I visited a firm that sells robot tooling from a catalogue to integrators and small machine shops. Its range has nothing for wide parts. It wants a pneumatic parallel gripper: two jaws that open and close together about a fixed centre, to which users screw their own fingers. It expects to sell 600 a year. Works cost, assembled and tested, should stay below €450.

What it must do:
- Total stroke 63.5 mm, half at each jaw, at 105 mm/s per jaw.
- Grip with 334 N at each jaw at 6.9 bar, measured 100 mm out along the fingers, and carry 3.4 kg by friction.
- Return to the same centre within 0.1 mm.
- At rest, withstand 1,110 N on either jaw along its finger, at any opening.
- Survive one jaw being blocked with full air on.

Limits: closed, no more than 190 mm along the stroke, 75 mm in the direction of the fingers and 65 mm across. Mass at most 2.3 kg without fingers, because the robots are small.

It works among chips and oil mist at −25 to +70 °C. Users will not grease it.

It must fit what the catalogue already holds:
- Robot plate: two M6 screws 50.8 mm apart and two 5 mm dowels 25.4 mm apart, in one row. The opposite face needs the same row, plus two M6 76.2 mm apart.
- Fingers: four M6 in a cross on a 31.75 mm circle, and two 5 mm dowels 50.8 mm apart, on each jaw's outer face.
- Air: two G1/8 fittings on one long side, fed by the user's 5/2 valve with filtered air.
- Optional sensor: a bracket with two M3 screws 34.8 mm apart on the housing, and a flag with two M3 screws 6.3 mm apart on a jaw.

## Design

X runs along the stroke, Y along the fingers away from the robot, and Z across.

**1. What loads the jaws**

A grip of 334 N on a 100 mm finger puts 33.4 N·m on each jaw. Friction of 0.2 at two faces holds 2 × 334 × 0.2 = 134 N, four times the weight of 3.4 kg. The guides are sized by the 1,110 N at rest with the jaw fully open. The synchroniser is sized by the blocked jaw.

**2. One bore, a piston for each jaw**

A single piston could drive one jaw and pull the other through gearing. Then 334 N would cross the teeth at every grip and wear the parts that keep the centre. I put two pistons back to back in one bore, each driving its own jaw, so the teeth normally carry only the imbalance.

The bore is 31.75 mm and the rod 9.5 mm. Closing gives 0.69 × π/4 × (31.75² − 9.5²) = 497 N, and opening 546 N. Finger load costs some of that: 33.4 N·m over a guide span of 90.45 mm is 369 N at each end, or about 74 N of friction at 0.1. That leaves 423 N for a 334 N grip and the seals.

**3. Guides that run through the opposite jaw**

Each jaw has two 12.67 mm shafts on one diagonal of the section, at Y ±21.4 and Z ±17. The other jaw uses the other diagonal, so one jaw piece serves both ends.

Shafts that stopped at the far end of the housing would shorten the bearing span by the stroke. Even with the housing stretched to use all 190 mm, the span would be about 80 mm. I let the shafts run on into 13.5 mm holes in the opposite jaw and keep 90 mm. At 158 mm long they end 1.6 mm inside that jaw's outer face when closed, and still stand 1.3 mm out of the housing when open.

Ball bushings would run more freely, but they cost more and suffer from chips. The cost aim and the ban on greasing settle it: PTFE-lined wrapped bushes, with a wiper outside each.

The 1,110 N acts 72 mm beyond the near bush when open:
- Each near bush takes 1,110 × (72 + 90) / 90 / 2 = 1,000 N, or 12 MPa on 12.7 × 6.35 mm.
- Each shaft bends with 40 N·m, which gives 32M/πd³ = 200 MPa.

**4. Teeth on the guide shafts**

Separate racks would need two more bores in a crowded section. Instead, the two shafts nearest the robot are also the racks, with one pinion between them. The racks are 34 mm apart. Module 1.25 with 20 teeth gives a 25 mm pitch circle and puts the pitch lines 4.5 mm from the shaft axes.

The 13 tooth gaps stay between the bushes through the whole stroke, by 0.8 mm at the tighter end. At a gap the rack's section has I of about 1,080 mm⁴, so 38 N·m gives 38,000 × 6.34 / 1,080 = 223 MPa before any notch effect.

With one jaw blocked, a tooth carries 546 N. At its root that is 546 / (7 × 1.25 × 0.32) = 195 MPa, which suits a case-hardened pinion.

**5. Holding the pinion beside a pressurised bore**

Both racks push the blocked pinion the same way, so its axle carries 1,092 N and must be held at both ends. Only 1.5 mm of wall lies between the axle's recess and the bore. A press fit there could distort the bore, so the axle is pressed into the cover and its 19 mm collar sits in the body with 0.02 mm of play.

The cover is a channel over a tongue of the body. The tongue carries the racks' bushes and the robot's M6 threads, so the screws do not hang on the cover. Two dowels locate the cover. Its middle pad is 6.8 mm thick to take the axle and the robot's dowels.

**6. Stops, seals and air**

Closed, the pistons meet on 0.75 mm bosses, which keep a gap open for the air. Open, each squeezes a rubber ring by 0.3 mm and then lands on its cap. The piston's recess swallows the cap's nose and saves length.

The middle port feeds the space between the pistons. The other port feeds both end chambers through a gallery. Each chamber has its own 1.3 mm feed, which throttles the motion. Moving O-rings are squeezed 14% and fixed ones 20%.

**7. Joining three bars to one jaw**

The guide shaft is pressed in. The rack slips in, because it must enter the housing before the wipers do, and a flat on its end clocks the teeth. The rod's flats sit in a slot with 0.1 mm to each side, so the rod can settle in line with the bore. Screws from outside draw all three home.

**8. Materials and making at 600 a year**

Steel jaw blocks would add about 1 kg and break the mass limit, so housing and jaws are 6061-T6, hard anodised. Casting would need tooling and still leave every bore to be cut, so I machine from bar.

*Making*
- Body, cover, jaws: milled and bored. The body's bore is honed, anodised and polished.
- Guide shafts, racks: stainless 420, turned, induction hardened and ground; the racks are toothed before hardening.
- Pinion: 16MnCr5, hobbed and case hardened. Axle: stainless 420, turned, hardened and ground.
- Pistons: turned brass. Rods: stainless 303, turned and ground. Caps: turned 6061-T6.
- Bumpers: die-cut nitrile. Name plate: laser-cut aluminium, laser-marked with "Support the part and vent the air before reaching in or dismantling".

*Buying*
- Bushes, wipers, O-rings, piston guide strip, circlips, dowels, balls and screws, all standard.
- There are no cables. Hoses and flow controls belong to the user.

*Assembly*
1. Close the air drillings with balls and a set screw; press in the cover's dowels and the eight guide bushes.
2. Fit pistons on their rods, then the caps and circlips. Grease bore, seals, wipers and teeth with a PTFE-filled synthetic grease.
3. Slide in the racks, then press in the wipers, so that no tooth passes a lip.
4. Fit the jaws with their guide shafts; tighten the rod and rack screws.
5. Press the axle, with the pinion on it, into the cover. With equal gaps at the jaws, lower the cover into mesh and screw it down.
6. Stick on the plate; test for leaks, stroke and force.

For service, the cover lifts off with the pinion, and the axle is pressed out through the cover's centre hole. The wipers come out before the racks.

**9. Check against the brief**

| Target | Verdict |
|---|---|
| Stroke 63.5 mm | Met: 31.75 mm per jaw, between metal stops |
| 334 N per jaw at 100 mm | To be tested: 423 N before seal friction |
| 3.4 kg | To be tested with the grip: factor of four at friction 0.2 |
| 105 mm/s | To be tested; set with flow controls |
| Centre within 0.1 mm | About ±0.05 mm from backlash and bearing play; to be measured |
| 1,110 N at rest | To be tested: when open, bushes 12 MPa, shafts 200 MPa, racks 223 MPa, and about 1,110 × 168 / 84.7 = 2.2 kN on the more loaded robot screw; the notch effect in the racks and the side load that reaches the piston rod as the shafts bend are not worked out, and must be before release |
| One jaw blocked | Teeth 195 MPa, pinion bush 1,092 / (10 × 6) = 18 MPa; to be tested |
| 190 × 75 × 65 mm | Met: 170.9 × 66.4 × 57.55 mm, over the name plate, without the gap shields, or the air fittings and check valve on the ports |
| 2.3 kg | Estimated at 1.9 to 2.0 kg without the check valve and gap shields, which together may add 0.3 kg at most; to be weighed with them |
| −25 to +70 °C, chips, no greasing | Nitrile, wipers and lifetime grease chosen for it; life to be tested. The cover's two sensor holes lead to a rack and need plugs when no bracket is fitted; these aren't in the model yet |
| Plate, fingers, air, sensor | Met: all patterns provided, for robot dowels that stand out no more than 5.5 mm and sensor screws that enter the cover no more than 5 mm, as a rack runs behind it |
| €450 | Not costed: parts, assembly and testing must be priced at 600 a year before release; served by one jaw piece for both ends, racks that double as guides, and wrapped bushes |

Weak spots I accept:
- Without flow controls, opening takes about half the closing time.
- The robot's dowels sit in the cover, so their accuracy passes through the cover's own dowels.
- Finger load pushes the piston sideways by an estimated 0.1 mm. The brass has 0.25 mm of room, and a PTFE band takes the contact.
- Walls beside the wiper seats are down to 1.5 mm, and to 0.8 mm where a seat's floor comes near the circlip groove.

I don't accept that the grip is lost with the air, so that 3.4 kg can fall on whoever sets the gripper up inside the guard. The name plate warns of it, but a warning holds no part, and this need is missed. Before release, a pilot-operated check valve with a manual vent must be added on the closing port, within the €450, and tested for how long it holds a part with the supply cut. Still to be worked out are a valve that stands −25 to +70 °C, chips and oil mist, as many are rated only from −10 to +60 °C, its pilot feed from the opening line, and its room at the port. The model doesn't have the valve or its vent.

Nor do I accept that the closed jaws leave a 3.35 mm gap that can pinch. The gripper belongs inside a guard, but that doesn't protect whoever sets it up there. This stays open until each gap has a shield, which the model lacks.

design.py (build123d, millimetres) builds the pieces and their assembly, and ends with product, the parts list, where each made piece names the folder of its shop programs. Its other words: bodies: what moves as one, the first standing still; joins: how the copies of a body hold; joints: a tree, each at 0 in the pose drawn; flexible: thin and springy; stops: copies that meet at the end of a range; couples: gears, screws, belts and cables; order: each copy with the way it comes from, and how far; show: about six seconds of the product at work; yearly: how many are made in a year; spec: the ratings, loads, sizes and flows of such a product; drives: what moves each axis; tools: tool points with their payload.

FILE: design.py
"""Wide-body pneumatic parallel gripper: two opposed pistons in one bore, kept centred by two racks and a pinion.

Each jaw rides on two shafts; the one under the cover is toothed, and is its rack.
 X is the stroke, the ports look up, the mounting face looks to -Y.
Body, cover and jaw have their origin on the cylinder's axis; round pieces stand on Z."""
import math

from build123d import *


# Envelope
CLOSED_L = 170.9
HEIGHT = 66.4  # along Y
DEPTH = 57.15  # along Z
BODY_L = 101.6
JAW_T = 31.3
STROKE = 31.75  # of each jaw
EDGE = 0.25  # outside edges are broken
LEAD_IN = 0.3  # at the mouth of a fit
MOUTH = 0.2  # at the mouth of a tapped or plain hole
END_X = BODY_L / 2
JAW_X = CLOSED_L / 2 - JAW_T  # inner face of a closed jaw

# Threads: major diameter, pitch, tap drill
M2, M3, M5, M6 = (2, 0.4, 1.6), (3, 0.5, 2.5), (5, 0.8, 4.2), (6, 1.0, 5.0)
M6_FINE = (6, 0.5, 5.5)
G1_8 = (9.728, 0.907, 8.8)  # ISO 228 G1/8
DRILL_POINT = 140
REAM_STOCK = 0.2  # on the diameter
REAM_SHORT = 1.0  # a blind hole is drilled so much deeper than it is reamed

# Cover: it straddles the body's tongue, which carries all the bores
COVER_H = 15.6
COVER_T, SKIRT_T, LIP_T = 1.6, 5, 1.3  # web, skirts, and their ends beside the bush seats
SKIRT_X, CORNER_R = 41, 3.2  # where the skirts thin to lips
PAD_L, PAD_W, PAD_T = 36, 24, 6.8  # in its middle, for the pinion's axle and the mounting dowels
COVER_PLAY = 0.1  # across the tongue, and at the seam
TONGUE_Y = -HEIGHT / 2 + COVER_T
PAD_Y = -HEIGHT / 2 + PAD_T
SEAM_Y = -HEIGHT / 2 + COVER_H
TONGUE_W = DEPTH - 2 * LIP_T - COVER_PLAY
WAIST_X, WAIST_W = SKIRT_X + 2 * COVER_PLAY, 41  # the tongue narrows between the skirts
COVER_SCREW_X, COVER_SCREW_Z = 35.7, 15.1
COVER_SCREWS = [(sx * COVER_SCREW_X, sz * COVER_SCREW_Z) for sx, sz in ((1, 1), (-1, 1), (-1, -1), (1, -1))]
COVER_SCREW_L, COVER_SCREW_HEAD, COVER_SCREW_HOLE, COVER_SCREW_KEY = 5, 4.48, 2.4, 1.3  # ISO 10642 M2, its size
COVER_SCREW_TAP, COVER_SCREW_DRILL = 5, 6  # through into the racks' clearance holes, well away from the seats
PIN_D, PIN_L, PIN_LEAD, PIN_SEAT = 2.5, 10, 0.4, 5.5  # ISO 8734, pressed into the body
PIN_HOLE_D, PIN_HOLE_DEPTH = PIN_D + 0.02, 5  # F7 in the skirts
PIN_Z = (DEPTH - SKIRT_T) / 2
COVER_PINS = [(-30, PIN_Z), (25, -PIN_Z)]  # uneven, so that the cover fits one way round
SENSOR_X, SENSOR_Y = (3.1, 37.9), -22.2  # M3 through the skirt, for M3 x 6 screws on a sensor bracket 1.5 thick

# Mounting faces
MOUNT_PITCH = 12.7
MOUNT_X = (-2 * MOUNT_PITCH, 2 * MOUNT_PITCH)
DOWEL_X = (-MOUNT_PITCH, MOUNT_PITCH)
SECOND_MOUNT_X = [k * MOUNT_PITCH for k in (-3, -2, 2, 3)]  # on the +Y face
MOUNT_TAP, MOUNT_DRILL = 10, 12
MOUNT_CLEAR, CLEAR_MOUTH = 6.3, 0.1  # in the cover
DOWEL_D = 5  # H7 for ISO 8734 dowels
DOWEL_DEPTH = 8
COVER_DOWEL_DEPTH, COVER_DOWEL_DRILL = 5.5, 6  # blind over the pinion, with a flat floor
CENTRE_HOLE_D = 6  # the axle is pressed out through it

BORE = 31.75  # honed, hard anodised and polished to Ra 0.4
BORE_LEAD_L, BORE_LEAD_ANGLE = 1.5, 20  # ISO 3601-2; it opens wider than the seals of piston and cap
BORE_MOUTH = BORE + 2 * BORE_LEAD_L * math.tan(math.radians(BORE_LEAD_ANGLE))
SEAT_D = 34  # the seals pass it and its groove without touching
RING_GROOVE_D, RING_GROOVE_W, RING_EDGE = 35.7, 1.6, 2.6  # DIN 472 34 x 1.5
RING_T, RING_LUG, RING_BACK, RING_HOLE, RING_GAP = 1.5, 5.4, 3.3, 2.5, 6.6
CAP_FLANGE_T = 1
SEAT_DEPTH = RING_EDGE + RING_GROOVE_W + CAP_FLANGE_T

PISTON_D = BORE - 0.5  # only its wear band touches the bore
PISTON_T, PISTON_LAND = 8.5, 0.85
PISTON_BOSS_D, PISTON_BOSS_H = 12, 0.75  # the closed stop; it keeps the middle feed open
PISTON_L = PISTON_BOSS_H + PISTON_T
PISTON_RECESS_D, PISTON_RECESS = 24, 1.6  # takes the cap's nose and bumper
PISTON_HUB_L = PISTON_L - PISTON_RECESS
BAND_GROOVE_D, BAND_GROOVE_W = BORE - 3.1, 2.5  # for a guide strip 2.5 x 1.55
BAND_T, BAND_W, BAND_GAP = 1.5, 2.4, 1.5  # that strip as sold, and the gap that it is cut to
BAND_Z = PISTON_BOSS_H + PISTON_LAND + BAND_GROOVE_W / 2
PISTON_SEAL = (27, 2.5)  # O-ring: bore, cord
PISTON_GROOVE_D, PISTON_GROOVE_W = 27.45, 3.15
PISTON_GROOVE_Z = BAND_Z + BAND_GROOVE_W / 2 + PISTON_LAND + PISTON_GROOVE_W / 2
PISTON_PILOT_D, PISTON_PILOT_H = 9.55, 0.8
SPANNER_HOLE_D, SPANNER_HOLE_DEPTH, SPANNER_PITCH = 3, 3, 19  # for a pin spanner

ROD_D = 9.5
ROD_TIP_X = 0.25  # just under the piston's boss
ROD_FLATS, ROD_FLATS_L, ROD_RAMP = 8, 4.5, 30  # the rod seal climbs their ramps unharmed
ROD_SOCKET_L, ROD_SOCKET_W, ROD_SOCKET = 14, ROD_FLATS + 0.2, 4  # a slot in the jaw, which holds the flats against the screw's torque
ROD_L = JAW_X + ROD_SOCKET - ROD_TIP_X
ROD_STUD_L = PISTON_HUB_L - PISTON_PILOT_H - ROD_TIP_X
ROD_RELIEF_D, ROD_RELIEF_W = 5.25, 0.9
ROD_CHAMFER, ROD_STUD_CHAMFER = 0.6, 0.3
ROD_TAP, ROD_DRILL = 11.5, 14

CAP_X = PISTON_HUB_L + STROKE  # its nose is the open stop
CAP_D, CAP_SPIGOT_D = SEAT_D - 0.2, BORE - 0.1  # the flange lies in the seat, the spigot centres it in the bore
CAP_L, CAP_SPIGOT_L = 11.35, 4.1
CAP_FLANGE_Z = END_X - SEAT_DEPTH - CAP_X
CAP_NOSE_L = CAP_FLANGE_Z - CAP_SPIGOT_L
CAP_HUB_D = 19
CAP_BORE = 9.7
CAP_SEAL = (29, 1.5)
CAP_GROOVE_D, CAP_GROOVE_W, CAP_LAND = 29.35, 2, 0.7
CAP_GROOVE_Z = CAP_NOSE_L + CAP_LAND + CAP_GROOVE_W / 2
ROD_SEAL = (9.25, 1.78)  # AS568-012
ROD_GROOVE_D, ROD_GROOVE_W, ROD_GROOVE_Z = 12.55, 2.3, 2.15
ROD_BUSH_ID, ROD_BUSH_OD, ROD_BUSH_L = 9.55, 11.91, 4.76  # 3/8 x 15/32 x 3/16 in
ROD_WIPER_OD = 14.29  # 3/8 x 9/16 x 3/32 in
BUMPER_ID, BUMPER_OD, BUMPER_T = 16, 22, 2
BUMPER_PROUD = 0.3  # squeezed before the piston lands
BUMPER_SEAT = BUMPER_T - BUMPER_PROUD

# Air ways
PORT_X, PORT_Y = 40.8, 8.4
OPEN_PORT, CLOSE_PORT, FEED_PLUG = (0, -PORT_Y), (-PORT_X, PORT_Y), (PORT_X, PORT_Y)
PORT_TAP, PORT_DRILL = 7.4, 8.9  # depths of an ISO 16030 port
FEED_D, FEED_DEPTH = 1.3, 16  # throttles: a stroke takes 0.3 s closing and half that opening
PLUG_L, PLUG_TAP, PLUG_DRILL, PLUG_KEY = 3, 4.2, 5.3, 1.5  # ISO 4026 M3, its length
FEED_BALL_D = 2.381  # 3/32 in; the plug clamps it on the feed's edge
GALLERY_D, GALLERY_Y, GALLERY_Z = 4.4, 9, 19.7  # joins the two end chambers
BALL_D, BALL_SEAT_D, BALL_SEAT = 4.763, 4.735, 3.7  # 3/16 in, pressed to a shoulder in each end of it; they seal metal to metal

# Guides
GUIDE_D = 12.7
SHAFT_D = GUIDE_D - 0.03
SHAFT_Y, SHAFT_Z = 21.4, 17
OWN_RACK, OWN_SHAFT = (-SHAFT_Y, -SHAFT_Z), (SHAFT_Y, SHAFT_Z)  # y, z: a jaw holds one diagonal; this is the right jaw's
OWN_SHAFTS = [OWN_RACK, OWN_SHAFT]
OTHER_SHAFTS = [(y, -z) for y, z in OWN_SHAFTS]
GUIDES = OWN_SHAFTS + OTHER_SHAFTS
SHAFT_L, SHAFT_CHAMFER, SHAFT_CENTRE_D = 158, 0.8, 4
SHAFT_TAP, SHAFT_DRILL = 14, 17
SHAFT_SOCKET_D, SHAFT_SOCKET = SHAFT_D - 0.04, 20  # press fit
SHAFT_CLEAR = 13.5  # for the other jaw's shafts
SHAFT_WAY_D = 13.25  # through the body; it leaves a shoulder behind each bush
BUSH_ID, BUSH_OD, BUSH_L = GUIDE_D + 0.02, 15.08, 6.35  # 1/2 x 19/32 x 1/4 in
WIPER_OD, WIPER_L = 17.46, 2.4  # 1/2 x 11/16 x 3/32 in: its seat
WIPER_PRESS, WIPER_BITE = 0.08, 0.15  # the steel case is so much over its seat, and the lip presses on the shaft

MODULE, TEETH, PRESSURE_ANGLE, BACKLASH = 1.25, 20, 20, 0.05
PITCH_R = MODULE * TEETH / 2
TOOTH_PITCH = math.pi * MODULE
RACK_MESH = JAW_X + SHAFT_SOCKET  # from its jaw end to the pinion, when closed
RACK_PITCH_LINE = SHAFT_Z - PITCH_R  # from its axis
RACK_FLAT = RACK_PITCH_LINE + MODULE
RACK_GAPS = [RACK_MESH + k * TOOTH_PITCH for k in range(-2, 11)]  # they stay between the bushes over the whole stroke
KEY_D, KEY_L, KEY_FLAT, KEY_RAMP = 11, 3.3, 4.6, 30  # a stub with a flat clocks the teeth in the jaw; the wiper climbs the ramp behind it
KEY_SOCKET_D, KEY_SOCKET, KEY_SOCKET_FLAT, KEY_SOCKET_R = 12.4, 3, KEY_FLAT + 0.03, 2.6  # its round corners lie beside the stub
GEAR_SLOT_W, GEAR_SLOT_Y = PAD_L + 1, -19  # across the tongue
PINION_W = 7
PINION_BORE, PINION_BUSH_L, PINION_FLANGE_D, PINION_FLANGE_T = 12, 7, 18, 1  # H7 for a flanged bush 10 x 12 x 7
PINION_RECESS_D, PINION_RECESS = PINION_FLANGE_D + 0.5, 0.8  # the flange stands proud of it, and runs against the cover
AXLE_D, COLLAR_D = 10, 19  # bores of the bush and of the recess in the body
AXLE_PLAY, AXLE_PRESS = 0.02, 0.03  # in those two, and in the cover
AXLE_RUN_D = AXLE_D - AXLE_PLAY
AXLE_SEAT_D, AXLE_SEAT = AXLE_RUN_D - AXLE_PRESS, 5.6  # pressed home on its seat's floor
AXLE_RELIEF_D, AXLE_RELIEF_R = 9.7, 0.5  # round-bottomed, where the journal meets the collar
COLLAR_T, COLLAR_PROUD = 1.6, 0.1  # the pinion rests on it, and it stays clear of the recess's floor
PINION_Y = GEAR_SLOT_Y - COLLAR_PROUD
AXLE_L = PINION_Y + COLLAR_T - (PAD_Y - AXLE_SEAT)

# Jaw
FLAG_X, FLAG_Y = (3.2, 9.5), -31.1  # M3 for a sensor flag
FLAG_TAP, FLAG_DRILL = 6, 7.5
FINGER_PCD, FINGER_TAP, FINGER_DRILL = 31.75, 12, 15  # four M6 in a cross
FINGER_HOLES = [(sy * FINGER_PCD / 2, sz * FINGER_PCD / 2) for sy, sz in ((1, 0), (0, 1), (-1, 0), (0, -1))]
FINGER_DOWEL_PITCH = 50.8
FINGER_DOWELS = [(side * FINGER_DOWEL_PITCH / 2, 0) for side in (-1, 1)]
JAW_SCREWS = ((M6, OWN_SHAFTS), (M5, [(0, 0)]))
SCREW_SEAT = 7  # depth of the counterbores
COUNTERBORES = {M5: (5.5, 10), M6: (6.6, 11)}  # DIN 974: hole, counterbore
CAP_SCREWS = {M5: (8.5, 4), M6: (10, 5)}  # ISO 4762: head, key
SHAFT_SCREW_L, ROD_SCREW_L = 16, 30

# Name plate
PLATE_L, PLATE_W, PLATE_T, PLATE_R = 50.8, 25.4, 0.4, 0.5
PLATE_Y = 14.2

# Ratings
BAR = 6.9
GRIP_N = 334  # of each jaw
FINGER_L = 100  # taken for that force
PULL_N = 1110
JAW_SPEED = 105  # as set with flow controls on the hoses

STANDING = (Align.CENTER, Align.CENTER, Align.MIN)
HANGING = (Align.CENTER, Align.CENTER, Align.MAX)


def point_length(d):
    """Length of a drill's point."""
    return d / 2 / math.tan(math.radians(DRILL_POINT / 2))


def seated(ball, hole):
    """Height of a ball's centre over the edge of the hole that it lies on."""
    return math.sqrt(ball ** 2 - hole ** 2) / 2


def on_face(outward, points):
    """Places on a face, with Z pointing out of it."""
    return [Plane(point, z_dir=outward).location for point in points]


def hole_shape(*steps):
    """A hole under Z = 0, revolved through (diameter, depth) steps."""
    corners = [(d / 2, -depth) for d, depth in steps]
    if steps[-1][0]:
        corners.append((0, corners[-1][1]))
    with BuildPart() as hole:
        with BuildSketch(Plane.XZ):
            with BuildLine():
                Polyline((0, 0), *corners, close=True)
            make_face()
        revolve(axis=Axis.Z)
    return hole.part


def plain_hole(d, depth, mouth=MOUTH):
    return hole_shape((d + 2 * mouth, 0), (d, mouth), (d, depth))


def tapped_hole(thread, tapped, drilled):
    d, _, core = thread
    return hole_shape((d + 2 * MOUTH, 0), (d, MOUTH), (d, tapped), (core, tapped), (core, drilled), (0, drilled + point_length(core)))


def reamed_hole(d, reamed, mouth=LEAD_IN):
    pilot, drilled = d - REAM_STOCK, reamed + REAM_SHORT
    return hole_shape((d + 2 * mouth, 0), (d, mouth), (d, reamed), (pilot, reamed), (pilot, drilled), (0, drilled + point_length(pilot)))


def bearing_seat(wiper, bush, length):
    """A wiper's seat with a bush's behind it; each has a lead-in and a shoulder."""
    return hole_shape((wiper + 2 * LEAD_IN, 0), (wiper, LEAD_IN), (wiper, WIPER_L), (bush + 2 * LEAD_IN, WIPER_L), (bush, WIPER_L + LEAD_IN), (bush, WIPER_L + length))


def counterbored_hole(thread):
    d, wide = COUNTERBORES[thread]
    return hole_shape((wide + 2 * MOUTH, 0), (wide, MOUTH), (wide, SCREW_SEAT), (d, SCREW_SEAT), (d, JAW_T))


def rim(part, d, z):
    """The round edge of that diameter at that height."""
    return part.edges().filter_by(GeomType.CIRCLE).filter_by(lambda e: abs(2 * e.radius - d) < 1e-3 and abs(e.arc_center.Z - z) < 1e-3)


def make_body():
    cap_seat = hole_shape(
        (SEAT_D + 2 * LEAD_IN, 0), (SEAT_D, LEAD_IN), (SEAT_D, RING_EDGE),
        (RING_GROOVE_D, RING_EDGE), (RING_GROOVE_D, RING_EDGE + RING_GROOVE_W), (SEAT_D, RING_EDGE + RING_GROOVE_W),
        (SEAT_D, SEAT_DEPTH), (BORE_MOUTH, SEAT_DEPTH), (BORE, SEAT_DEPTH + BORE_LEAD_L))

    with BuildPart() as body:
        Box(BODY_L, HEIGHT, DEPTH)
        chamfer(body.edges(), EDGE)

        # Tongue under the cover, broad at the bush seats and narrow between them
        with BuildSketch(Plane.YZ):
            with Locations((SEAM_Y, 0)):
                Rectangle(COVER_H, DEPTH, align=(Align.MAX, Align.CENTER))
        extrude(amount=END_X, both=True, mode=Mode.SUBTRACT)
        with BuildSketch(Plane.XZ.offset(-SEAM_Y)) as tongue:
            Rectangle(BODY_L, TONGUE_W)
            Rectangle(2 * WAIST_X, TONGUE_W, mode=Mode.SUBTRACT)
            Rectangle(2 * WAIST_X, WAIST_W)
            fillet(tongue.vertices().filter_by_position(Axis.X, -WAIST_X - 1, WAIST_X + 1), CORNER_R)
        extrude(amount=SEAM_Y - TONGUE_Y)
        chamfer(body.edges().group_by(Axis.Y)[0].filter_by_position(Axis.X, 1 - END_X, END_X - 1), LEAD_IN)

        # Slot for the pinion and the cover's pad, with the recess for the axle's collar
        with BuildSketch(Plane.XZ.offset(-GEAR_SLOT_Y)):
            Rectangle(GEAR_SLOT_W, DEPTH)
        extrude(amount=COVER_H, mode=Mode.SUBTRACT)
        with Locations(Plane.XZ.offset(-GEAR_SLOT_Y)):
            add(plain_hole(COLLAR_D, COLLAR_T), mode=Mode.SUBTRACT)

        # Cylinder, the shafts' ways and the air gallery, right through
        with BuildSketch(Plane.YZ):
            Circle(BORE / 2)
            with Locations(GUIDES):
                Circle(SHAFT_WAY_D / 2)
            with Locations((GALLERY_Y, GALLERY_Z)):
                Circle(GALLERY_D / 2)
        extrude(amount=END_X, both=True, mode=Mode.SUBTRACT)

        # At each end: the seats of the cap, of four bushes with their wipers, and of a ball
        for side in (1, -1):
            x, out = side * END_X, (side, 0, 0)
            with Locations(on_face(out, [(x, 0, 0)])):
                add(cap_seat, mode=Mode.SUBTRACT)
            with Locations(on_face(out, [(x, y, z) for y, z in GUIDES])):
                add(bearing_seat(WIPER_OD, BUSH_OD, BUSH_L), mode=Mode.SUBTRACT)
            with Locations(on_face(out, [(x, GALLERY_Y, GALLERY_Z)])):
                add(plain_hole(BALL_SEAT_D, BALL_SEAT, LEAD_IN), mode=Mode.SUBTRACT)

        # Mounting threads, and the cover's screws and dowels
        with Locations(Plane.XZ.offset(-TONGUE_Y)):
            with Locations([(x, 0) for x in MOUNT_X]):
                add(tapped_hole(M6, MOUNT_TAP, MOUNT_DRILL), mode=Mode.SUBTRACT)
            with Locations(COVER_SCREWS):
                add(tapped_hole(M2, COVER_SCREW_TAP, COVER_SCREW_DRILL), mode=Mode.SUBTRACT)
        with Locations(Plane.XZ.offset(-SEAM_Y)), Locations(COVER_PINS):
            add(reamed_hole(PIN_D, PIN_SEAT, MOUTH), mode=Mode.SUBTRACT)

        # Second mounting face
        with Locations(on_face((0, 1, 0), [(x, HEIGHT / 2, 0) for x in SECOND_MOUNT_X])):
            add(tapped_hole(M6, MOUNT_TAP, MOUNT_DRILL), mode=Mode.SUBTRACT)
        with Locations(on_face((0, 1, 0), [(x, HEIGHT / 2, 0) for x in DOWEL_X])):
            add(reamed_hole(DOWEL_D, DOWEL_DEPTH), mode=Mode.SUBTRACT)

        # Ports, and the feeds into the three chambers
        with Locations(Plane.XY.offset(DEPTH / 2)):
            with Locations(OPEN_PORT, CLOSE_PORT):
                add(tapped_hole(G1_8, PORT_TAP, PORT_DRILL), mode=Mode.SUBTRACT)
            with Locations(FEED_PLUG):
                add(tapped_hole(M3, PLUG_TAP, PLUG_DRILL), mode=Mode.SUBTRACT)
            with Locations(OPEN_PORT, CLOSE_PORT, FEED_PLUG):
                Hole(FEED_D / 2, FEED_DEPTH)
    return body.part


def make_cover():
    pilot = DOWEL_D - REAM_STOCK
    dowel_hole = hole_shape((DOWEL_D + 2 * LEAD_IN, 0), (DOWEL_D, LEAD_IN), (DOWEL_D, COVER_DOWEL_DEPTH), (pilot, COVER_DOWEL_DEPTH), (pilot, COVER_DOWEL_DRILL))
    with BuildPart() as cover:
        with Locations((0, -HEIGHT / 2, 0)):
            Box(BODY_L, COVER_H - COVER_PLAY, DEPTH, align=(Align.CENTER, Align.MIN, Align.CENTER))
        chamfer(cover.edges().group_by(Axis.Y)[0] + cover.edges().filter_by(Axis.Y), EDGE)

        # Room for the tongue, and the pad that stands in its slot
        with BuildSketch(Plane.XZ.offset(-TONGUE_Y)):
            Rectangle(BODY_L, DEPTH - 2 * SKIRT_T)
            with Locations((END_X, 0), (-END_X, 0)):
                RectangleRounded(2 * (END_X - SKIRT_X), DEPTH - 2 * LIP_T, CORNER_R)
        extrude(amount=-COVER_H, mode=Mode.SUBTRACT)
        with BuildSketch(Plane.XZ.offset(-TONGUE_Y)):
            RectangleRounded(PAD_L, PAD_W, CORNER_R)
        extrude(amount=TONGUE_Y - PAD_Y)

        # Seat of the axle, and the holes for the body's dowels
        with Locations(on_face((0, 1, 0), [(0, PAD_Y, 0)])):
            add(plain_hole(AXLE_SEAT_D, AXLE_SEAT, LEAD_IN), mode=Mode.SUBTRACT)
        with Locations(on_face((0, 1, 0), [(x, SEAM_Y - COVER_PLAY, z) for x, z in COVER_PINS])):
            add(reamed_hole(PIN_HOLE_D, PIN_HOLE_DEPTH, MOUTH), mode=Mode.SUBTRACT)

        # Mounting face: centre hole, dowel holes, the way to the body's threads, four countersinks
        with Locations(Plane.XZ.offset(HEIGHT / 2)):
            add(plain_hole(CENTRE_HOLE_D, PAD_T), mode=Mode.SUBTRACT)
            with Locations([(x, 0) for x in DOWEL_X]):
                add(dowel_hole, mode=Mode.SUBTRACT)
            with Locations([(x, 0) for x in MOUNT_X]):
                add(plain_hole(MOUNT_CLEAR, COVER_T, CLEAR_MOUTH), mode=Mode.SUBTRACT)
            with Locations(COVER_SCREWS):
                CounterSinkHole(COVER_SCREW_HOLE / 2, COVER_SCREW_HEAD / 2, COVER_T, 90)

        # Sensor bracket's threads in the front skirt
        with Locations([(x, SENSOR_Y, DEPTH / 2) for x in SENSOR_X]):
            add(plain_hole(M3[0], SKIRT_T), mode=Mode.SUBTRACT)
    return cover.part


def make_jaw():
    """The right jaw, from its inner face at X = 0; turned half round about Y it is the left one."""
    outer = Plane.YZ.offset(JAW_T)
    with BuildPart() as jaw:
        Box(JAW_T, HEIGHT, DEPTH, align=(Align.MIN, Align.CENTER, Align.CENTER))
        chamfer(jaw.edges(), EDGE)

        # Slot for the piston rod's flats
        with BuildSketch(Plane.YZ):
            SlotOverall(ROD_SOCKET_L, ROD_SOCKET_W)
        extrude(amount=ROD_SOCKET, mode=Mode.SUBTRACT)
        chamfer(jaw.faces().sort_by(Axis.X)[0].inner_wires()[0].edges(), LEAD_IN)

        # The guide shaft is pressed in; the rack slips in, and its stub is keyed in the socket's floor
        with Locations(on_face((-1, 0, 0), [(0, *OWN_SHAFT)])):
            add(plain_hole(SHAFT_SOCKET_D, SHAFT_SOCKET, LEAD_IN), mode=Mode.SUBTRACT)
        with Locations(on_face((-1, 0, 0), [(0, *OWN_RACK)])):
            add(plain_hole(GUIDE_D, SHAFT_SOCKET - KEY_SOCKET, LEAD_IN), mode=Mode.SUBTRACT)
        with BuildSketch(Plane.YZ.offset(SHAFT_SOCKET)) as key:
            with Locations(OWN_RACK):
                Circle(KEY_SOCKET_D / 2)
                with Locations((0, KEY_SOCKET_FLAT)):
                    Rectangle(KEY_SOCKET_D, KEY_SOCKET_D, align=(Align.CENTER, Align.MIN), mode=Mode.SUBTRACT)
            fillet(key.vertices().group_by(Axis.Y)[-1], KEY_SOCKET_R)
        extrude(amount=-KEY_SOCKET, mode=Mode.SUBTRACT)

        # Each is drawn home by a screw from outside
        for thread, spots in JAW_SCREWS:
            with Locations(outer), Locations(spots):
                add(counterbored_hole(thread), mode=Mode.SUBTRACT)

        # The other jaw's shafts pass freely
        with Locations(on_face((-1, 0, 0), [(0, y, z) for y, z in OTHER_SHAFTS])):
            add(plain_hole(SHAFT_CLEAR, JAW_T, LEAD_IN), mode=Mode.SUBTRACT)
        with Locations(outer), Locations(OTHER_SHAFTS):
            add(plain_hole(SHAFT_CLEAR, JAW_T), mode=Mode.SUBTRACT)

        # Finger mount
        with Locations(outer), Locations(FINGER_HOLES):
            add(tapped_hole(M6, FINGER_TAP, FINGER_DRILL), mode=Mode.SUBTRACT)
        with Locations(outer), Locations(FINGER_DOWELS):
            add(reamed_hole(DOWEL_D, DOWEL_DEPTH), mode=Mode.SUBTRACT)

        # Sensor flag's threads
        with Locations([(x, FLAG_Y, DEPTH / 2) for x in FLAG_X]):
            add(tapped_hole(M3, FLAG_TAP, FLAG_DRILL), mode=Mode.SUBTRACT)
    return jaw.part


def make_name_plate():
    with BuildPart() as plate:
        with BuildSketch():
            RectangleRounded(PLATE_L, PLATE_W, PLATE_R)
        extrude(amount=PLATE_T)
    return plate.part


def make_guide_shaft():
    """The tapped end is at Z = 0."""
    with BuildPart() as shaft:
        Cylinder(SHAFT_D / 2, SHAFT_L, align=STANDING)
        chamfer(shaft.edges().filter_by(GeomType.CIRCLE), SHAFT_CHAMFER)
        with Locations(on_face((0, 0, -1), [(0, 0, 0)])):
            add(tapped_hole(M6, SHAFT_TAP, SHAFT_DRILL), mode=Mode.SUBTRACT)
        with Locations((0, 0, SHAFT_L)):
            Cone(0, SHAFT_CENTRE_D / 2, SHAFT_CENTRE_D / 2, align=HANGING, mode=Mode.SUBTRACT)  # centre hole
    return shaft.part


def make_piston():
    """The boss is at Z = 0, the rod comes from above."""
    with BuildPart() as piston:
        with BuildSketch(Plane.XZ):
            Rectangle(PISTON_BOSS_D / 2, PISTON_BOSS_H, align=Align.MIN)
            with Locations((0, PISTON_BOSS_H)):
                Rectangle(PISTON_D / 2, PISTON_T, align=Align.MIN)
            with Locations((BAND_GROOVE_D / 2, BAND_Z)):
                Rectangle(PISTON_D, BAND_GROOVE_W, align=(Align.MIN, Align.CENTER), mode=Mode.SUBTRACT)
            with Locations((PISTON_GROOVE_D / 2, PISTON_GROOVE_Z)):
                Rectangle(PISTON_D, PISTON_GROOVE_W, align=(Align.MIN, Align.CENTER), mode=Mode.SUBTRACT)
        revolve(axis=Axis.Z)
        with Locations((0, 0, PISTON_L)):
            add(plain_hole(PISTON_RECESS_D, PISTON_RECESS), mode=Mode.SUBTRACT)
        with Locations((0, 0, PISTON_HUB_L)):
            CounterBoreHole(M6_FINE[0] / 2, PISTON_PILOT_D / 2, PISTON_PILOT_H)
        chamfer(rim(piston, PISTON_D, PISTON_BOSS_H) + rim(piston, PISTON_D, PISTON_L) + rim(piston, PISTON_BOSS_D, 0), LEAD_IN)
        chamfer(rim(piston, PISTON_PILOT_D, PISTON_HUB_L), LEAD_IN)
        spanner_hole = hole_shape((SPANNER_HOLE_D, 0), (SPANNER_HOLE_D, SPANNER_HOLE_DEPTH), (0, SPANNER_HOLE_DEPTH + point_length(SPANNER_HOLE_D)))
        with Locations(on_face((0, 0, -1), [(side * SPANNER_PITCH / 2, 0, PISTON_BOSS_H) for side in (1, -1)])):
            add(spanner_hole, mode=Mode.SUBTRACT)
    return piston.part


def make_piston_rod():
    """The stud's tip is at Z = 0."""
    with BuildPart() as rod:
        with BuildSketch(Plane.XZ):
            Rectangle(M6_FINE[0] / 2, ROD_STUD_L - ROD_RELIEF_W, align=Align.MIN)
            Rectangle(ROD_RELIEF_D / 2, ROD_STUD_L, align=Align.MIN)
            with Locations((0, ROD_STUD_L)):
                Rectangle(ROD_D / 2, ROD_L - ROD_STUD_L, align=Align.MIN)
        revolve(axis=Axis.Z)
        chamfer(rim(rod, M6_FINE[0], 0), ROD_STUD_CHAMFER)
        chamfer(rim(rod, ROD_D, ROD_L), ROD_CHAMFER)
        chamfer(rim(rod, ROD_D, ROD_STUD_L), MOUTH)
        with Locations((0, 0, ROD_L)):
            add(tapped_hole(M5, ROD_TAP, ROD_DRILL), mode=Mode.SUBTRACT)

        # Flats, for a spanner on the bench and for the slot in the jaw
        flat, step, out = ROD_FLATS / 2, ROD_L - ROD_FLATS_L, ROD_D - ROD_FLATS
        with BuildSketch(Plane.XZ):
            Polygon((flat, ROD_L), (flat, step), (flat + out, step - out / math.tan(math.radians(ROD_RAMP))), (flat + out, ROD_L), align=None)
            mirror(about=Plane.YZ)
        extrude(amount=ROD_D, both=True, mode=Mode.SUBTRACT)
    return rod.part


def make_cylinder_cap():
    """The nose is at Z = 0."""
    with BuildPart() as cap:
        with BuildSketch(Plane.XZ):
            Rectangle(BUMPER_ID / 2, BUMPER_SEAT, align=Align.MIN)
            with Locations((0, BUMPER_SEAT)):
                Rectangle(BUMPER_OD / 2, CAP_NOSE_L - BUMPER_SEAT, align=Align.MIN)
            with Locations((0, CAP_NOSE_L)):
                Rectangle(CAP_SPIGOT_D / 2, CAP_SPIGOT_L, align=Align.MIN)
            with Locations((0, CAP_FLANGE_Z)):
                Rectangle(CAP_D / 2, CAP_FLANGE_T, align=Align.MIN)
                Rectangle(CAP_HUB_D / 2, CAP_L - CAP_FLANGE_Z, align=Align.MIN)
            with Locations((CAP_GROOVE_D / 2, CAP_GROOVE_Z)):
                Rectangle(CAP_D, CAP_GROOVE_W, align=(Align.MIN, Align.CENTER), mode=Mode.SUBTRACT)
        revolve(axis=Axis.Z)
        with Locations((0, 0, CAP_L)):
            Hole(CAP_BORE / 2)
            add(bearing_seat(ROD_WIPER_OD, ROD_BUSH_OD, ROD_BUSH_L), mode=Mode.SUBTRACT)
        with Locations((0, 0, ROD_GROOVE_Z)):
            Cylinder(ROD_GROOVE_D / 2, ROD_GROOVE_W, mode=Mode.SUBTRACT)
        chamfer(rim(cap, CAP_HUB_D, CAP_L) + rim(cap, CAP_BORE, 0) + rim(cap, BUMPER_ID, 0), LEAD_IN)
        chamfer(rim(cap, CAP_SPIGOT_D, CAP_NOSE_L) + rim(cap, CAP_D, CAP_FLANGE_Z + CAP_FLANGE_T), MOUTH)
    return cap.part


def make_bumper():
    with BuildPart() as bumper:
        with BuildSketch():
            Circle(BUMPER_OD / 2)
            Circle(BUMPER_ID / 2, mode=Mode.SUBTRACT)
        extrude(amount=BUMPER_T)
    return bumper.part


def make_rack():
    """A guide shaft with teeth. The tapped end is at Z = 0, the teeth look to +X."""
    r, root = SHAFT_D / 2, RACK_PITCH_LINE - 1.25 * MODULE
    flank = math.tan(math.radians(PRESSURE_ANGLE))
    narrow, wide = (TOOTH_PITCH / 4 + (x - RACK_PITCH_LINE) * flank for x in (root, r + 1))
    ramp = (r - KEY_D / 2) / math.tan(math.radians(KEY_RAMP))
    with BuildPart() as rack:
        with BuildSketch(Plane.XZ):
            Polygon((0, 0), (KEY_D / 2, 0), (KEY_D / 2, KEY_L), (r, KEY_L + ramp), (r, SHAFT_L), (0, SHAFT_L), align=None)
        revolve(axis=Axis.Z)
        chamfer(rim(rack, KEY_D, 0), LEAD_IN)
        chamfer(rim(rack, SHAFT_D, SHAFT_L), SHAFT_CHAMFER)
        with Locations(on_face((0, 0, -1), [(0, 0, 0)])):
            add(tapped_hole(M6, SHAFT_TAP, SHAFT_DRILL), mode=Mode.SUBTRACT)
        with Locations((0, 0, SHAFT_L)):
            Cone(0, SHAFT_CENTRE_D / 2, SHAFT_CENTRE_D / 2, align=HANGING, mode=Mode.SUBTRACT)  # centre hole

        # The key's flat with its lead-in, the flat of the tooth tips, and the gaps
        with BuildSketch(Plane.XZ):
            Polygon((KEY_FLAT - LEAD_IN, 0), (r, 0), (r, KEY_L), (KEY_FLAT, KEY_L), (KEY_FLAT, LEAD_IN), align=None)
            with Locations((RACK_FLAT, RACK_GAPS[0])):
                Rectangle(r, RACK_GAPS[-1] - RACK_GAPS[0], align=Align.MIN)
            with Locations([(0, z) for z in RACK_GAPS]):
                Polygon((root, -narrow), (r + 1, -wide), (r + 1, wide), (root, narrow), align=None)
        extrude(amount=SHAFT_D, both=True, mode=Mode.SUBTRACT)
    return rack.part


def make_pinion():
    """The face at Z = 0 rests on the axle's collar."""
    pressure = math.radians(PRESSURE_ANGLE)
    base, tip, root = PITCH_R * math.cos(pressure), PITCH_R + MODULE, PITCH_R - 1.25 * MODULE
    half = (TOOTH_PITCH / 2 - BACKLASH) / (2 * PITCH_R) + math.tan(pressure) - pressure  # half a tooth, at the base circle

    def flank(r, side):
        roll = math.acos(min(base / r, 1))
        angle = half - (math.tan(roll) - roll)
        return r * math.cos(angle), side * r * math.sin(angle)

    radii = [base + (tip - base) * (k / 5) ** 2 for k in range(6)]
    with BuildSketch() as tooth:
        with BuildLine():
            for side in (1, -1):
                Line((0, 0), flank(base, side))
                Spline([flank(r, side) for r in radii])
            ThreePointArc(flank(tip, -1), (tip, 0), flank(tip, 1))
        make_face()
    with BuildPart() as pinion:
        with BuildSketch():
            Circle(root)
            with PolarLocations(0, TEETH):
                add(tooth.sketch)
        extrude(amount=PINION_W)
        with Locations((0, 0, PINION_W)):
            CounterBoreHole(PINION_BORE / 2, PINION_RECESS_D / 2, PINION_RECESS)
        chamfer(rim(pinion, PINION_BORE, PINION_W - PINION_RECESS), PINION_FLANGE_T)  # clears the bend of the bush
        chamfer(rim(pinion, PINION_BORE, 0), LEAD_IN)
    return pinion.part


def make_pinion_axle():
    """The collar is at Z = 0; the cover holds one end and the body the other."""
    collar = COLLAR_D - AXLE_PLAY
    with BuildPart() as axle:
        Cylinder(collar / 2, COLLAR_T, align=STANDING)
        Cylinder(AXLE_RUN_D / 2, AXLE_L, align=STANDING)
        with Locations((0, 0, COLLAR_T + AXLE_RELIEF_R)):
            Torus(AXLE_RELIEF_D / 2 + AXLE_RELIEF_R, AXLE_RELIEF_R, mode=Mode.SUBTRACT)
        chamfer(rim(axle, collar, 0), MOUTH)
        chamfer(rim(axle, AXLE_RUN_D, AXLE_L), LEAD_IN)
    return axle.part


# Standard parts


def make_wrapped_bush(bore, outer, length):
    with BuildPart() as bush:
        Cylinder(outer / 2, length, align=STANDING)
        chamfer(bush.edges().filter_by(GeomType.CIRCLE), LEAD_IN)
        Hole(bore / 2)
        chamfer(rim(bush, bore, 0) + rim(bush, bore, length), MOUTH)
        Box(0.2, outer, length, align=(Align.CENTER, Align.MAX, Align.MIN), mode=Mode.SUBTRACT)  # the strip's joint
    return bush.part


def make_pinion_bush():
    """The flange's underside is at Z = 0."""
    sleeve = PINION_BUSH_L - PINION_FLANGE_T
    with BuildPart() as bush:
        Cylinder(PINION_BORE / 2, sleeve, align=HANGING)
        chamfer(rim(bush, PINION_BORE, -sleeve), LEAD_IN)
        Cylinder(PINION_FLANGE_D / 2, PINION_FLANGE_T, align=STANDING)
        Hole(AXLE_D / 2)
        fillet(rim(bush, AXLE_D, PINION_FLANGE_T), 0.9 * PINION_FLANGE_T)  # the bend
        Box(0.2, PINION_FLANGE_D, 2 * PINION_BUSH_L, align=(Align.CENTER, Align.MAX, Align.CENTER), mode=Mode.SUBTRACT)  # the strip's joint
    return bush.part


def make_wiper(shaft, seat):
    """A lip bonded into a steel cup; it looks to +Z."""
    lip, heel, out = shaft / 2 - WIPER_BITE, shaft / 2 + 0.5, (seat + WIPER_PRESS) / 2
    with BuildPart() as wiper:
        with BuildSketch(Plane.XZ):
            with BuildLine():
                Polyline((heel, 0), (out - 0.2, 0), (out, 0.4), (out, WIPER_L), (out - 0.6, WIPER_L), (out - 0.6, WIPER_L / 2), (heel + 0.4, WIPER_L / 2),
                         (lip + 0.4, WIPER_L), (lip, WIPER_L), (lip, WIPER_L - 0.5), close=True)
            make_face()
        revolve(axis=Axis.Z)
    return wiper.part


def make_wear_band():
    with BuildPart() as band:
        Cylinder(BAND_GROOVE_D / 2 + BAND_T, BAND_W)
        Hole(BAND_GROOVE_D / 2)
        with Locations((0, -BAND_GROOVE_D / 2, 0)):
            Box(BAND_GAP, 4 * BAND_T, 3 * BAND_W, rotation=(0, 30, 0), mode=Mode.SUBTRACT)  # scarf joint
    return band.part


def make_cover_dowel():
    """The end that goes in first is at Z = 0."""
    with BuildPart() as pin:
        with Locations((0, 0, PIN_LEAD)):
            Cylinder(PIN_D / 2, PIN_L - PIN_LEAD, align=STANDING)
        fillet(rim(pin, PIN_D, PIN_L), 0.08 * PIN_D)
        Cone(PIN_D / 2 - PIN_LEAD * math.tan(math.radians(15)), PIN_D / 2, PIN_LEAD, align=STANDING)
    return pin.part


def make_o_ring(bore, cord):
    with BuildPart() as ring:
        Torus((bore + cord) / 2, cord / 2)
    return ring.part


def make_retaining_ring():
    outer = RING_GROOVE_D / 2
    reach, across = outer - RING_LUG + RING_HOLE, RING_GAP / 2 + RING_HOLE  # a plier hole, from the middle of the ring and of the gap
    turn = math.asin(across / reach)
    with BuildPart() as ring:
        with BuildSketch() as flat:
            Circle(outer + RING_BACK)
            with Locations((0, -0.2 * RING_BACK)):
                Circle(outer - 0.8 * RING_BACK, mode=Mode.SUBTRACT)  # it thins towards its lugs
            with Locations(Rot(0, 0, math.degrees(turn))), Locations((-RING_GAP / 4, -outer)):
                Rectangle(2 * RING_HOLE + RING_GAP / 2, 2 * RING_LUG)
            mirror(about=Plane.YZ)
            Circle(outer, mode=Mode.INTERSECT)
            Rectangle(RING_GAP, 2 * outer, align=(Align.CENTER, Align.MAX), mode=Mode.SUBTRACT)
            fillet(flat.vertices(), 0.2 * RING_BACK)
            with Locations([(side * across, -reach * math.cos(turn)) for side in (-1, 1)]):
                Circle(RING_HOLE / 2, mode=Mode.SUBTRACT)
        extrude(amount=RING_T)
    return ring.part


def make_cap_screw(thread, length):
    d, (head, key) = thread[0], CAP_SCREWS[thread]
    with BuildPart() as screw:
        Cylinder(head / 2, d, align=STANDING)
        Cylinder(d / 2, length, align=HANGING)
        chamfer(rim(screw, head, d) + rim(screw, d, -length), d / 10)
        with BuildSketch(Plane.XY.offset(d)):
            RegularPolygon(key / 2, 6, major_radius=False)
        extrude(amount=-0.55 * d, mode=Mode.SUBTRACT)
    return screw.part


def make_cover_screw():
    d = M2[0]
    with BuildPart() as screw:
        Cone(d / 2, COVER_SCREW_HEAD / 2, (COVER_SCREW_HEAD - d) / 2, align=HANGING)
        Cylinder(d / 2, COVER_SCREW_L, align=HANGING)
        chamfer(rim(screw, d, -COVER_SCREW_L), d / 10)
        with BuildSketch():
            RegularPolygon(COVER_SCREW_KEY / 2, 6, major_radius=False)
        extrude(amount=-0.45 * d, mode=Mode.SUBTRACT)
    return screw.part


def make_feed_plug():
    d = M3[0]
    with BuildPart() as plug:
        Cylinder(d / 2, PLUG_L, align=HANGING)
        chamfer(rim(plug, d, -PLUG_L), 0.12 * d)
        with BuildSketch():
            RegularPolygon(PLUG_KEY / 2, 6, major_radius=False)
        extrude(amount=-0.4 * d, mode=Mode.SUBTRACT)
    return plug.part


def make_ball(d):
    with BuildPart() as ball:
        Sphere(d / 2)
    return ball.part


AXIS_Z = DEPTH / 2
CENTRE = Location((0, 0, AXIS_Z))
ENDS = [CENTRE, CENTRE * Rot(0, 180, 0)]  # right, left
BALL_X = END_X - BALL_SEAT + seated(BALL_D, GALLERY_D)
FEED_BALL_Z = DEPTH - PLUG_DRILL - point_length(M3[2] - FEED_D) + seated(FEED_BALL_D, FEED_D)


def outward(x, spots=((0, 0),)):
    """At both ends, with Z pointing away from the middle."""
    return [end * Location((x, y, z), (0, 90, 0)) for end in ENDS for y, z in spots]


def inward(x, spots):
    """At both ends, with Z pointing to the middle."""
    return [end * Location((x, y, z), (0, -90, 0)) for end in ENDS for y, z in spots]


def coverward(y, spots=((0, 0),)):
    """With Z pointing to the mounting face."""
    return [CENTRE * Location((x, y, z), (90, 0, 0)) for x, z in spots]

if __name__ == "__main__":
    jaw, shaft, rack = make_jaw(), make_guide_shaft(), make_rack()
    piston, band, rod, cap, bumper = make_piston(), make_wear_band(), make_piston_rod(), make_cylinder_cap(), make_bumper()
    bush, rod_bush = make_wrapped_bush(BUSH_ID, BUSH_OD, BUSH_L), make_wrapped_bush(ROD_BUSH_ID, ROD_BUSH_OD, ROD_BUSH_L)
    wiper, rod_wiper = make_wiper(SHAFT_D, WIPER_OD), make_wiper(ROD_D, ROD_WIPER_OD)
    ring, dowel, ball = make_retaining_ring(), make_cover_dowel(), make_ball(BALL_D)
    piston_seal, cap_seal, rod_seal = make_o_ring(*PISTON_SEAL), make_o_ring(*CAP_SEAL), make_o_ring(*ROD_SEAL)
    shaft_screw, rod_screw, cover_screw = make_cap_screw(M6, SHAFT_SCREW_L), make_cap_screw(M5, ROD_SCREW_L), make_cover_screw()
    screw_x = JAW_X + JAW_T - SCREW_SEAT
    assembly = Compound(children=[
        CENTRE * make_body(),  # Body-1
        CENTRE * make_cover(),  # Cover-1
        Location((0, PLATE_Y, DEPTH)) * make_name_plate(),  # Name plate-1
        *[end * Pos(JAW_X, 0, 0) * jaw for end in ENDS],  # Jaw
        *[place * shaft for place in inward(JAW_X + SHAFT_SOCKET, [OWN_SHAFT])],  # Guide shaft
        *[place * bush for place in outward(END_X - WIPER_L - BUSH_L, GUIDES)],  # Guide bush
        *[place * wiper for place in outward(END_X - WIPER_L, GUIDES)],  # Shaft wiper
        *[place * piston for place in outward(0)],  # Piston
        *[place * band for place in outward(BAND_Z)],  # Wear band
        *[place * piston_seal for place in outward(PISTON_GROOVE_Z)],  # Piston seal
        *[place * rod for place in outward(ROD_TIP_X)],  # Piston rod
        *[place * cap for place in outward(CAP_X)],  # Cylinder cap
        *[place * cap_seal for place in outward(CAP_X + CAP_GROOVE_Z)],  # Cap seal
        *[place * rod_seal for place in outward(CAP_X + ROD_GROOVE_Z)],  # Rod seal
        *[place * rod_bush for place in outward(CAP_X + CAP_L - WIPER_L - ROD_BUSH_L)],  # Rod bush
        *[place * rod_wiper for place in outward(CAP_X + CAP_L - WIPER_L)],  # Rod wiper
        *[place * bumper for place in outward(CAP_X - BUMPER_PROUD)],  # Bumper
        *[place * ring for place in outward(END_X - RING_EDGE - RING_GROOVE_W)],  # Retaining ring
        *[place * rack for place in inward(JAW_X + SHAFT_SOCKET, [OWN_RACK])],  # Rack
        coverward(PINION_Y)[0] * make_pinion(),  # Pinion-1
        coverward(PINION_Y - PINION_W + PINION_RECESS)[0] * make_pinion_bush(),  # Pinion bush-1
        coverward(PINION_Y + COLLAR_T)[0] * make_pinion_axle(),  # Pinion axle-1
        *[place * dowel for place in coverward(SEAM_Y + PIN_SEAT, COVER_PINS)],  # Cover dowel
        *[place * shaft_screw for place in outward(screw_x, OWN_SHAFTS)],  # Shaft screw
        *[place * rod_screw for place in outward(screw_x)],  # Rod screw
        *[place * cover_screw for place in coverward(-HEIGHT / 2, COVER_SCREWS)],  # Cover screw
        Location((*FEED_PLUG, FEED_BALL_Z)) * make_ball(FEED_BALL_D),  # Feed ball-1
        Location((*FEED_PLUG, FEED_BALL_Z + FEED_BALL_D / 2 + PLUG_L)) * make_feed_plug(),  # Feed plug-1
        *[CENTRE * Pos(side * BALL_X, GALLERY_Y, GALLERY_Z) * ball for side in (1, -1)],  # Gallery plug
    ])


def copies(name, end, each=1):
    """The copies of a piece that belong to end 1 (right) or 2 (left)."""
    return [f"{name}-{(end - 1) * each + k}" for k in range(1, each + 1)]


def jaw_body(end):
    return [*copies("Shaft screw", end, 2),
            *(f"{name}-{end}" for name in ("Jaw", "Guide shaft", "Rack", "Piston", "Wear band", "Piston seal", "Piston rod", "Rod screw"))]


def end_joins(end):
    return [*([name, "Body-1", "press"] for name in copies("Guide bush", end, 4) + copies("Shaft wiper", end, 4) + copies("Gallery plug", end)),
            [f"Guide shaft-{end}", f"Jaw-{end}", "press"],
            *([f"{name}-{end}", f"Cylinder cap-{end}", "press"] for name in ("Rod bush", "Rod wiper")),
            [f"Bumper-{end}", f"Cylinder cap-{end}", "glue"],
            *([screw, f"{shaft}-{end}", "glue"] for screw, shaft in zip(copies("Shaft screw", end, 2), ("Rack", "Guide shaft"))),
            *([f"{name}-{end}", f"Piston rod-{end}", "glue"] for name in ("Piston", "Rod screw"))]


def cylinder_steps(end, out):
    """Plug, bushes, piston and cap of one end."""
    back = [-out[0], 0, 0]
    return [
        {"put": copies("Gallery plug", end), "from": out, "travel": 10},
        {"put": copies("Guide bush", end, 4), "from": out, "travel": 20},
        {"group": f"piston {end}", "steps": [
            {"put": [f"Piston-{end}"]},
            {"put": [f"Piston seal-{end}"], "from": out, "travel": 10},
            {"put": [f"Wear band-{end}"], "from": back, "travel": 10},
            {"put": [f"Piston rod-{end}"], "from": out, "travel": 12}]},
        {"put": [f"@piston {end}"], "from": out, "travel": 60},
        {"group": f"cap {end}", "steps": [
            {"put": [f"Cylinder cap-{end}"]},
            {"put": [f"Rod seal-{end}"], "from": out, "travel": 15},
            {"put": [f"Rod bush-{end}"], "from": out, "travel": 12},
            {"put": [f"Rod wiper-{end}"], "from": out, "travel": 10},
            {"put": [f"Cap seal-{end}"], "from": back, "travel": 10},
            {"put": [f"Bumper-{end}"], "from": back, "travel": 10}]},
        {"put": [f"@cap {end}"], "from": out, "travel": 25},
        {"put": [f"Retaining ring-{end}"], "from": out, "travel": 15}]


def jaw_steps(end, out):
    """One jaw with its guide shaft goes over the ends of rack and rod; it holds both by their flats while their screws are tightened."""
    back = [-out[0], 0, 0]
    rack_screw, shaft_screw = copies("Shaft screw", end, 2)
    return [
        {"group": f"jaw {end}", "steps": [
            {"put": [f"Jaw-{end}"]},
            {"put": [f"Guide shaft-{end}"], "from": back, "travel": 30},
            {"put": [shaft_screw], "from": out, "travel": 30}]},
        {"put": [f"@jaw {end}"], "from": out, "travel": 175},
        {"put": [f"Rod screw-{end}", rack_screw], "from": out, "travel": 45}]


RIGHT, LEFT, FRONT, BACK, UP = [1, 0, 0], [-1, 0, 0], [0, -1, 0], [0, 1, 0], [0, 0, 1]
ANODISED = {"material": "aluminium 6061-T6", "finish": "#303037 anodised aluminium"}
NITRILE = {"material": "rubber NBR", "finish": "black rubber"}
COMPOSITE = {"material": "mild steel strip with sintered bronze and PTFE lining", "finish": "tin-plated steel"}
MM_PER_DEGREE = math.radians(PITCH_R)
OPEN_N = round(BAR / 10 * math.pi / 4 * BORE ** 2)  # one piston, opening
PUSH_N = round(BAR / 10 * math.pi / 4 * (BORE ** 2 - ROD_D ** 2))  # and closing

# Supply: air at 2.8 to 6.9 bar from a 5/2 valve outside. The middle port opens the jaws, the end port closes them. Nothing is electric.
# Bore, seals, wipers and teeth are greased for life with a PTFE-filled synthetic grease for -34 to +82 C.
# The jaws close to 3.35 from the body and let go when the air fails: it works inside the robot's guard.
product = {
    "name": "Wide-body pneumatic parallel gripper, 63.5 mm stroke",
    "yearly": 600,
    "pieces": {
        "Body": {"folder": "body", **ANODISED},
        "Cover": {"folder": "cover", **ANODISED},
        "Jaw": {"folder": "jaw", **ANODISED},
        "Name plate": {"folder": "name_plate", "material": "aluminium 5052-H32", "finish": "#1c1e21 anodised aluminium"},
        "Guide shaft": {"folder": "guide_shaft", "material": "stainless steel 420", "finish": "polished stainless steel"},
        "Piston": {"folder": "piston", "material": "brass C360", "finish": "brass",
                   "threads": [{"male": False, "d": M6_FINE[0], "pitch": M6_FINE[1], "from": [0, 0, 0], "to": [0, 0, PISTON_HUB_L - PISTON_PILOT_H]}]},
        "Piston rod": {"folder": "piston_rod", "material": "stainless steel 303", "finish": "stainless steel",
                       "threads": [{"male": True, "d": M6_FINE[0], "pitch": M6_FINE[1], "from": [0, 0, 0], "to": [0, 0, ROD_STUD_L - ROD_RELIEF_W]}]},
        "Cylinder cap": {"folder": "cylinder_cap", **ANODISED},
        "Bumper": {"folder": "bumper", **NITRILE},
        "Rack": {"folder": "rack", "material": "stainless steel 420", "finish": "polished stainless steel"},
        "Pinion": {"folder": "pinion", "material": "case-hardening steel 16MnCr5", "finish": "blackened steel"},
        "Pinion axle": {"folder": "pinion_axle", "material": "stainless steel 420", "finish": "ground steel"},
        "Guide bush": {"bought": "wrapped composite bush 1/2 x 19/32 x 1/4 in", **COMPOSITE, "grams": 2.5},
        "Rod bush": {"bought": "wrapped composite bush 3/8 x 15/32 x 3/16 in", **COMPOSITE, "grams": 1.4},
        "Pinion bush": {"bought": "flanged composite bush 10 x 12 x 7, flange 18", **COMPOSITE, "grams": 2.87},
        "Shaft wiper": {"bought": "steel-cased wiper ring 1/2 x 11/16 x 3/32 in, NBR lip", **NITRILE, "grams": 0.8},
        "Rod wiper": {"bought": "steel-cased wiper ring 3/8 x 9/16 x 3/32 in, NBR lip", **NITRILE, "grams": 0.6},
        "Wear band": {"bought": "piston guide strip 2.5 x 1.55, carbon-filled PTFE, cut for a bore of 31.75", "material": "PTFE", "finish": "dark grey plastic", "grams": 0.7, "flexible": True},
        "Piston seal": {"bought": "ORING {}x{}".format(*PISTON_SEAL), **NITRILE},
        "Cap seal": {"bought": "ORING {}x{}".format(*CAP_SEAL), **NITRILE},
        "Rod seal": {"bought": "ORING {}x{}".format(*ROD_SEAL), **NITRILE},
        "Retaining ring": {"bought": "bore circlip DIN 472 34 x 1.5, groove 35.7 x 1.6", "material": "spring steel", "finish": "blackened spring steel", "grams": 3.2, "flexible": True},
        "Cover dowel": {"bought": "hardened dowel pin 2.5 m6 x 10, steel, ISO 8734", "material": "hardened steel, 60 HRC", "finish": "ground steel", "grams": 0.39},
        "Shaft screw": {"bought": f"ISO4762 M6x{SHAFT_SCREW_L}", "finish": "blackened steel"},
        "Rod screw": {"bought": f"ISO4762 M5x{ROD_SCREW_L}", "finish": "blackened steel"},
        "Cover screw": {"bought": f"ISO10642 M2x{COVER_SCREW_L}", "finish": "blackened steel"},
        "Feed plug": {"bought": f"ISO4026 M3x{PLUG_L}", "finish": "blackened steel"},
        "Feed ball": {"bought": f"BALL {FEED_BALL_D}"},
        "Gallery plug": {"bought": f"BALL {BALL_D}"},
    },
    "bodies": {"housing": ["Body-1"], "right jaw": jaw_body(1), "left jaw": jaw_body(2), "pinion": ["Pinion-1", "Pinion bush-1"]},
    "joins": [*end_joins(1), *end_joins(2), ["Pinion axle-1", "Cover-1", "press"], ["Pinion bush-1", "Pinion-1", "press"], ["Name plate-1", "Body-1", "glue"],
              *([dowel, "Body-1", "press"] for dowel in copies("Cover dowel", 1, 2)),
              *([screw, "Body-1", "glue"] for screw in ("Feed plug-1", *copies("Cover screw", 1, 4)))],  # screwed, with removable thread locker
    "joints": [
        {"name": "right jaw", "type": "slide", "on": "housing", "moves": "right jaw", "at": [JAW_X, 0, AXIS_Z], "axis": RIGHT, "range": [0, STROKE]},
        {"name": "pinion", "type": "hinge", "on": "housing", "moves": "pinion", "at": [0, PINION_Y - PINION_W / 2, AXIS_Z], "axis": FRONT},
        {"name": "left jaw", "type": "slide", "on": "housing", "moves": "left jaw", "at": [-JAW_X, 0, AXIS_Z], "axis": LEFT, "range": [0, STROKE]},
    ],
    "couples": [
        {"follows": "pinion", "drive": "right jaw", "ratio": 1 / MM_PER_DEGREE, "between": ["Pinion-1", "Rack-1"]},
        {"follows": "left jaw", "drive": "pinion", "ratio": MM_PER_DEGREE, "between": ["Rack-2", "Pinion-1"]},
    ],
    "stops": [
        {"joint": "right jaw", "at": 0, "between": ["Piston-1", "Piston-2"]},
        {"joint": "right jaw", "at": STROKE, "between": ["Piston-1", "Cylinder cap-1"]},
        {"joint": "left jaw", "at": 0, "between": ["Piston-2", "Piston-1"]},
        {"joint": "left jaw", "at": STROKE, "between": ["Piston-2", "Cylinder cap-2"]},
    ],
    "drives": [
        {"joint": "right jaw", "by": ["Body-1", "Piston-1"], "rated": GRIP_N, "peak": PUSH_N, "speed": JAW_SPEED},
        {"joint": "left jaw", "by": ["Body-1", "Piston-2"], "rated": GRIP_N, "peak": PUSH_N, "speed": JAW_SPEED},
    ],
    "tools": [{"on": "Jaw-1", "at": [JAW_X + JAW_T, 0, AXIS_Z], "payload_kg": 3.4}],
    "order": [
        {"put": ["Body-1"]},
        {"put": ["Feed ball-1"], "from": UP, "travel": 10},
        {"put": ["Feed plug-1"], "from": UP, "travel": 10},
        {"put": copies("Cover dowel", 1, 2), "from": FRONT, "travel": 25},
        *cylinder_steps(1, RIGHT), *cylinder_steps(2, LEFT),
        # The racks go in before the wipers, so that no tooth passes a lip
        {"put": ["Rack-1"], "from": RIGHT, "travel": 145},
        {"put": ["Rack-2"], "from": LEFT, "travel": 145},
        {"put": copies("Shaft wiper", 1, 4), "from": RIGHT, "travel": 45},
        {"put": copies("Shaft wiper", 2, 4), "from": LEFT, "travel": 45},
        *jaw_steps(1, RIGHT), *jaw_steps(2, LEFT),
        # The axle is pressed into the cover away from the body; the pinion is meshed with both jaws at equal gaps
        {"group": "synchroniser", "steps": [
            {"put": ["Pinion-1"]},
            {"put": ["Pinion bush-1"], "from": FRONT, "travel": 12},
            {"put": ["Pinion axle-1"], "from": BACK, "travel": 20},
            {"put": ["Cover-1"], "from": FRONT, "travel": 20}]},
        {"put": ["@synchroniser"], "from": FRONT, "travel": 25},
        {"put": copies("Cover screw", 1, 4), "from": FRONT, "travel": 10},
        {"put": ["Name plate-1"], "from": UP, "travel": 10},
    ],
    "show": [
        {"move": {"right jaw": STROKE}, "seconds": 1.5},
        {"move": {"right jaw": 0}, "seconds": 1.5},
        {"move": {"right jaw": STROKE}, "seconds": 1.5},
        {"move": {"right jaw": 0}, "seconds": 1.5},
    ],
    "spec": {
        "size": [CLOSED_L, HEIGHT, DEPTH],
        "grams": 1900,
        "mates": [["Body-1", "G1/8"], ["Body-1", "M6"], ["Jaw-1", "M6"], ["Jaw-2", "M6"]],
        "work": [{"drive": "right jaw", "by": "fluid", "out": "left jaw", "travel": STROKE, "newtons": GRIP_N, "rated": PUSH_N}],
        "loads": [
            {"in": "Body-1", "bar": BAR},
            {"joint": "right jaw", "newtons": GRIP_N},
            {"joint": "pinion", "newton_metres": round(OPEN_N * PITCH_R / 1000, 1)},  # one jaw blocked
            {"on": "Jaw-1", "newtons": GRIP_N, "way": RIGHT, "at": [JAW_X + JAW_T, FINGER_L, AXIS_Z]},
            {"on": "Jaw-1", "newtons": PULL_N, "way": [0, 1, 0], "at": [JAW_X + JAW_T, 0, AXIS_Z]},
        ],
        "flows": [
            {"of": "air", "bar": BAR, "in": [*OPEN_PORT, DEPTH - 2], "out": [0, BORE / 3, AXIS_Z], "bore": FEED_D - 0.15},
            {"of": "air", "bar": BAR, "in": [*CLOSE_PORT, DEPTH - 2], "out": [-CAP_X / 2, BORE / 3, AXIS_Z], "bore": FEED_D - 0.15},
            {"of": "air", "bar": BAR, "in": [*CLOSE_PORT, DEPTH - 2], "out": [CAP_X / 2, BORE / 3, AXIS_Z], "bore": FEED_D - 0.15},
        ],
    },
}
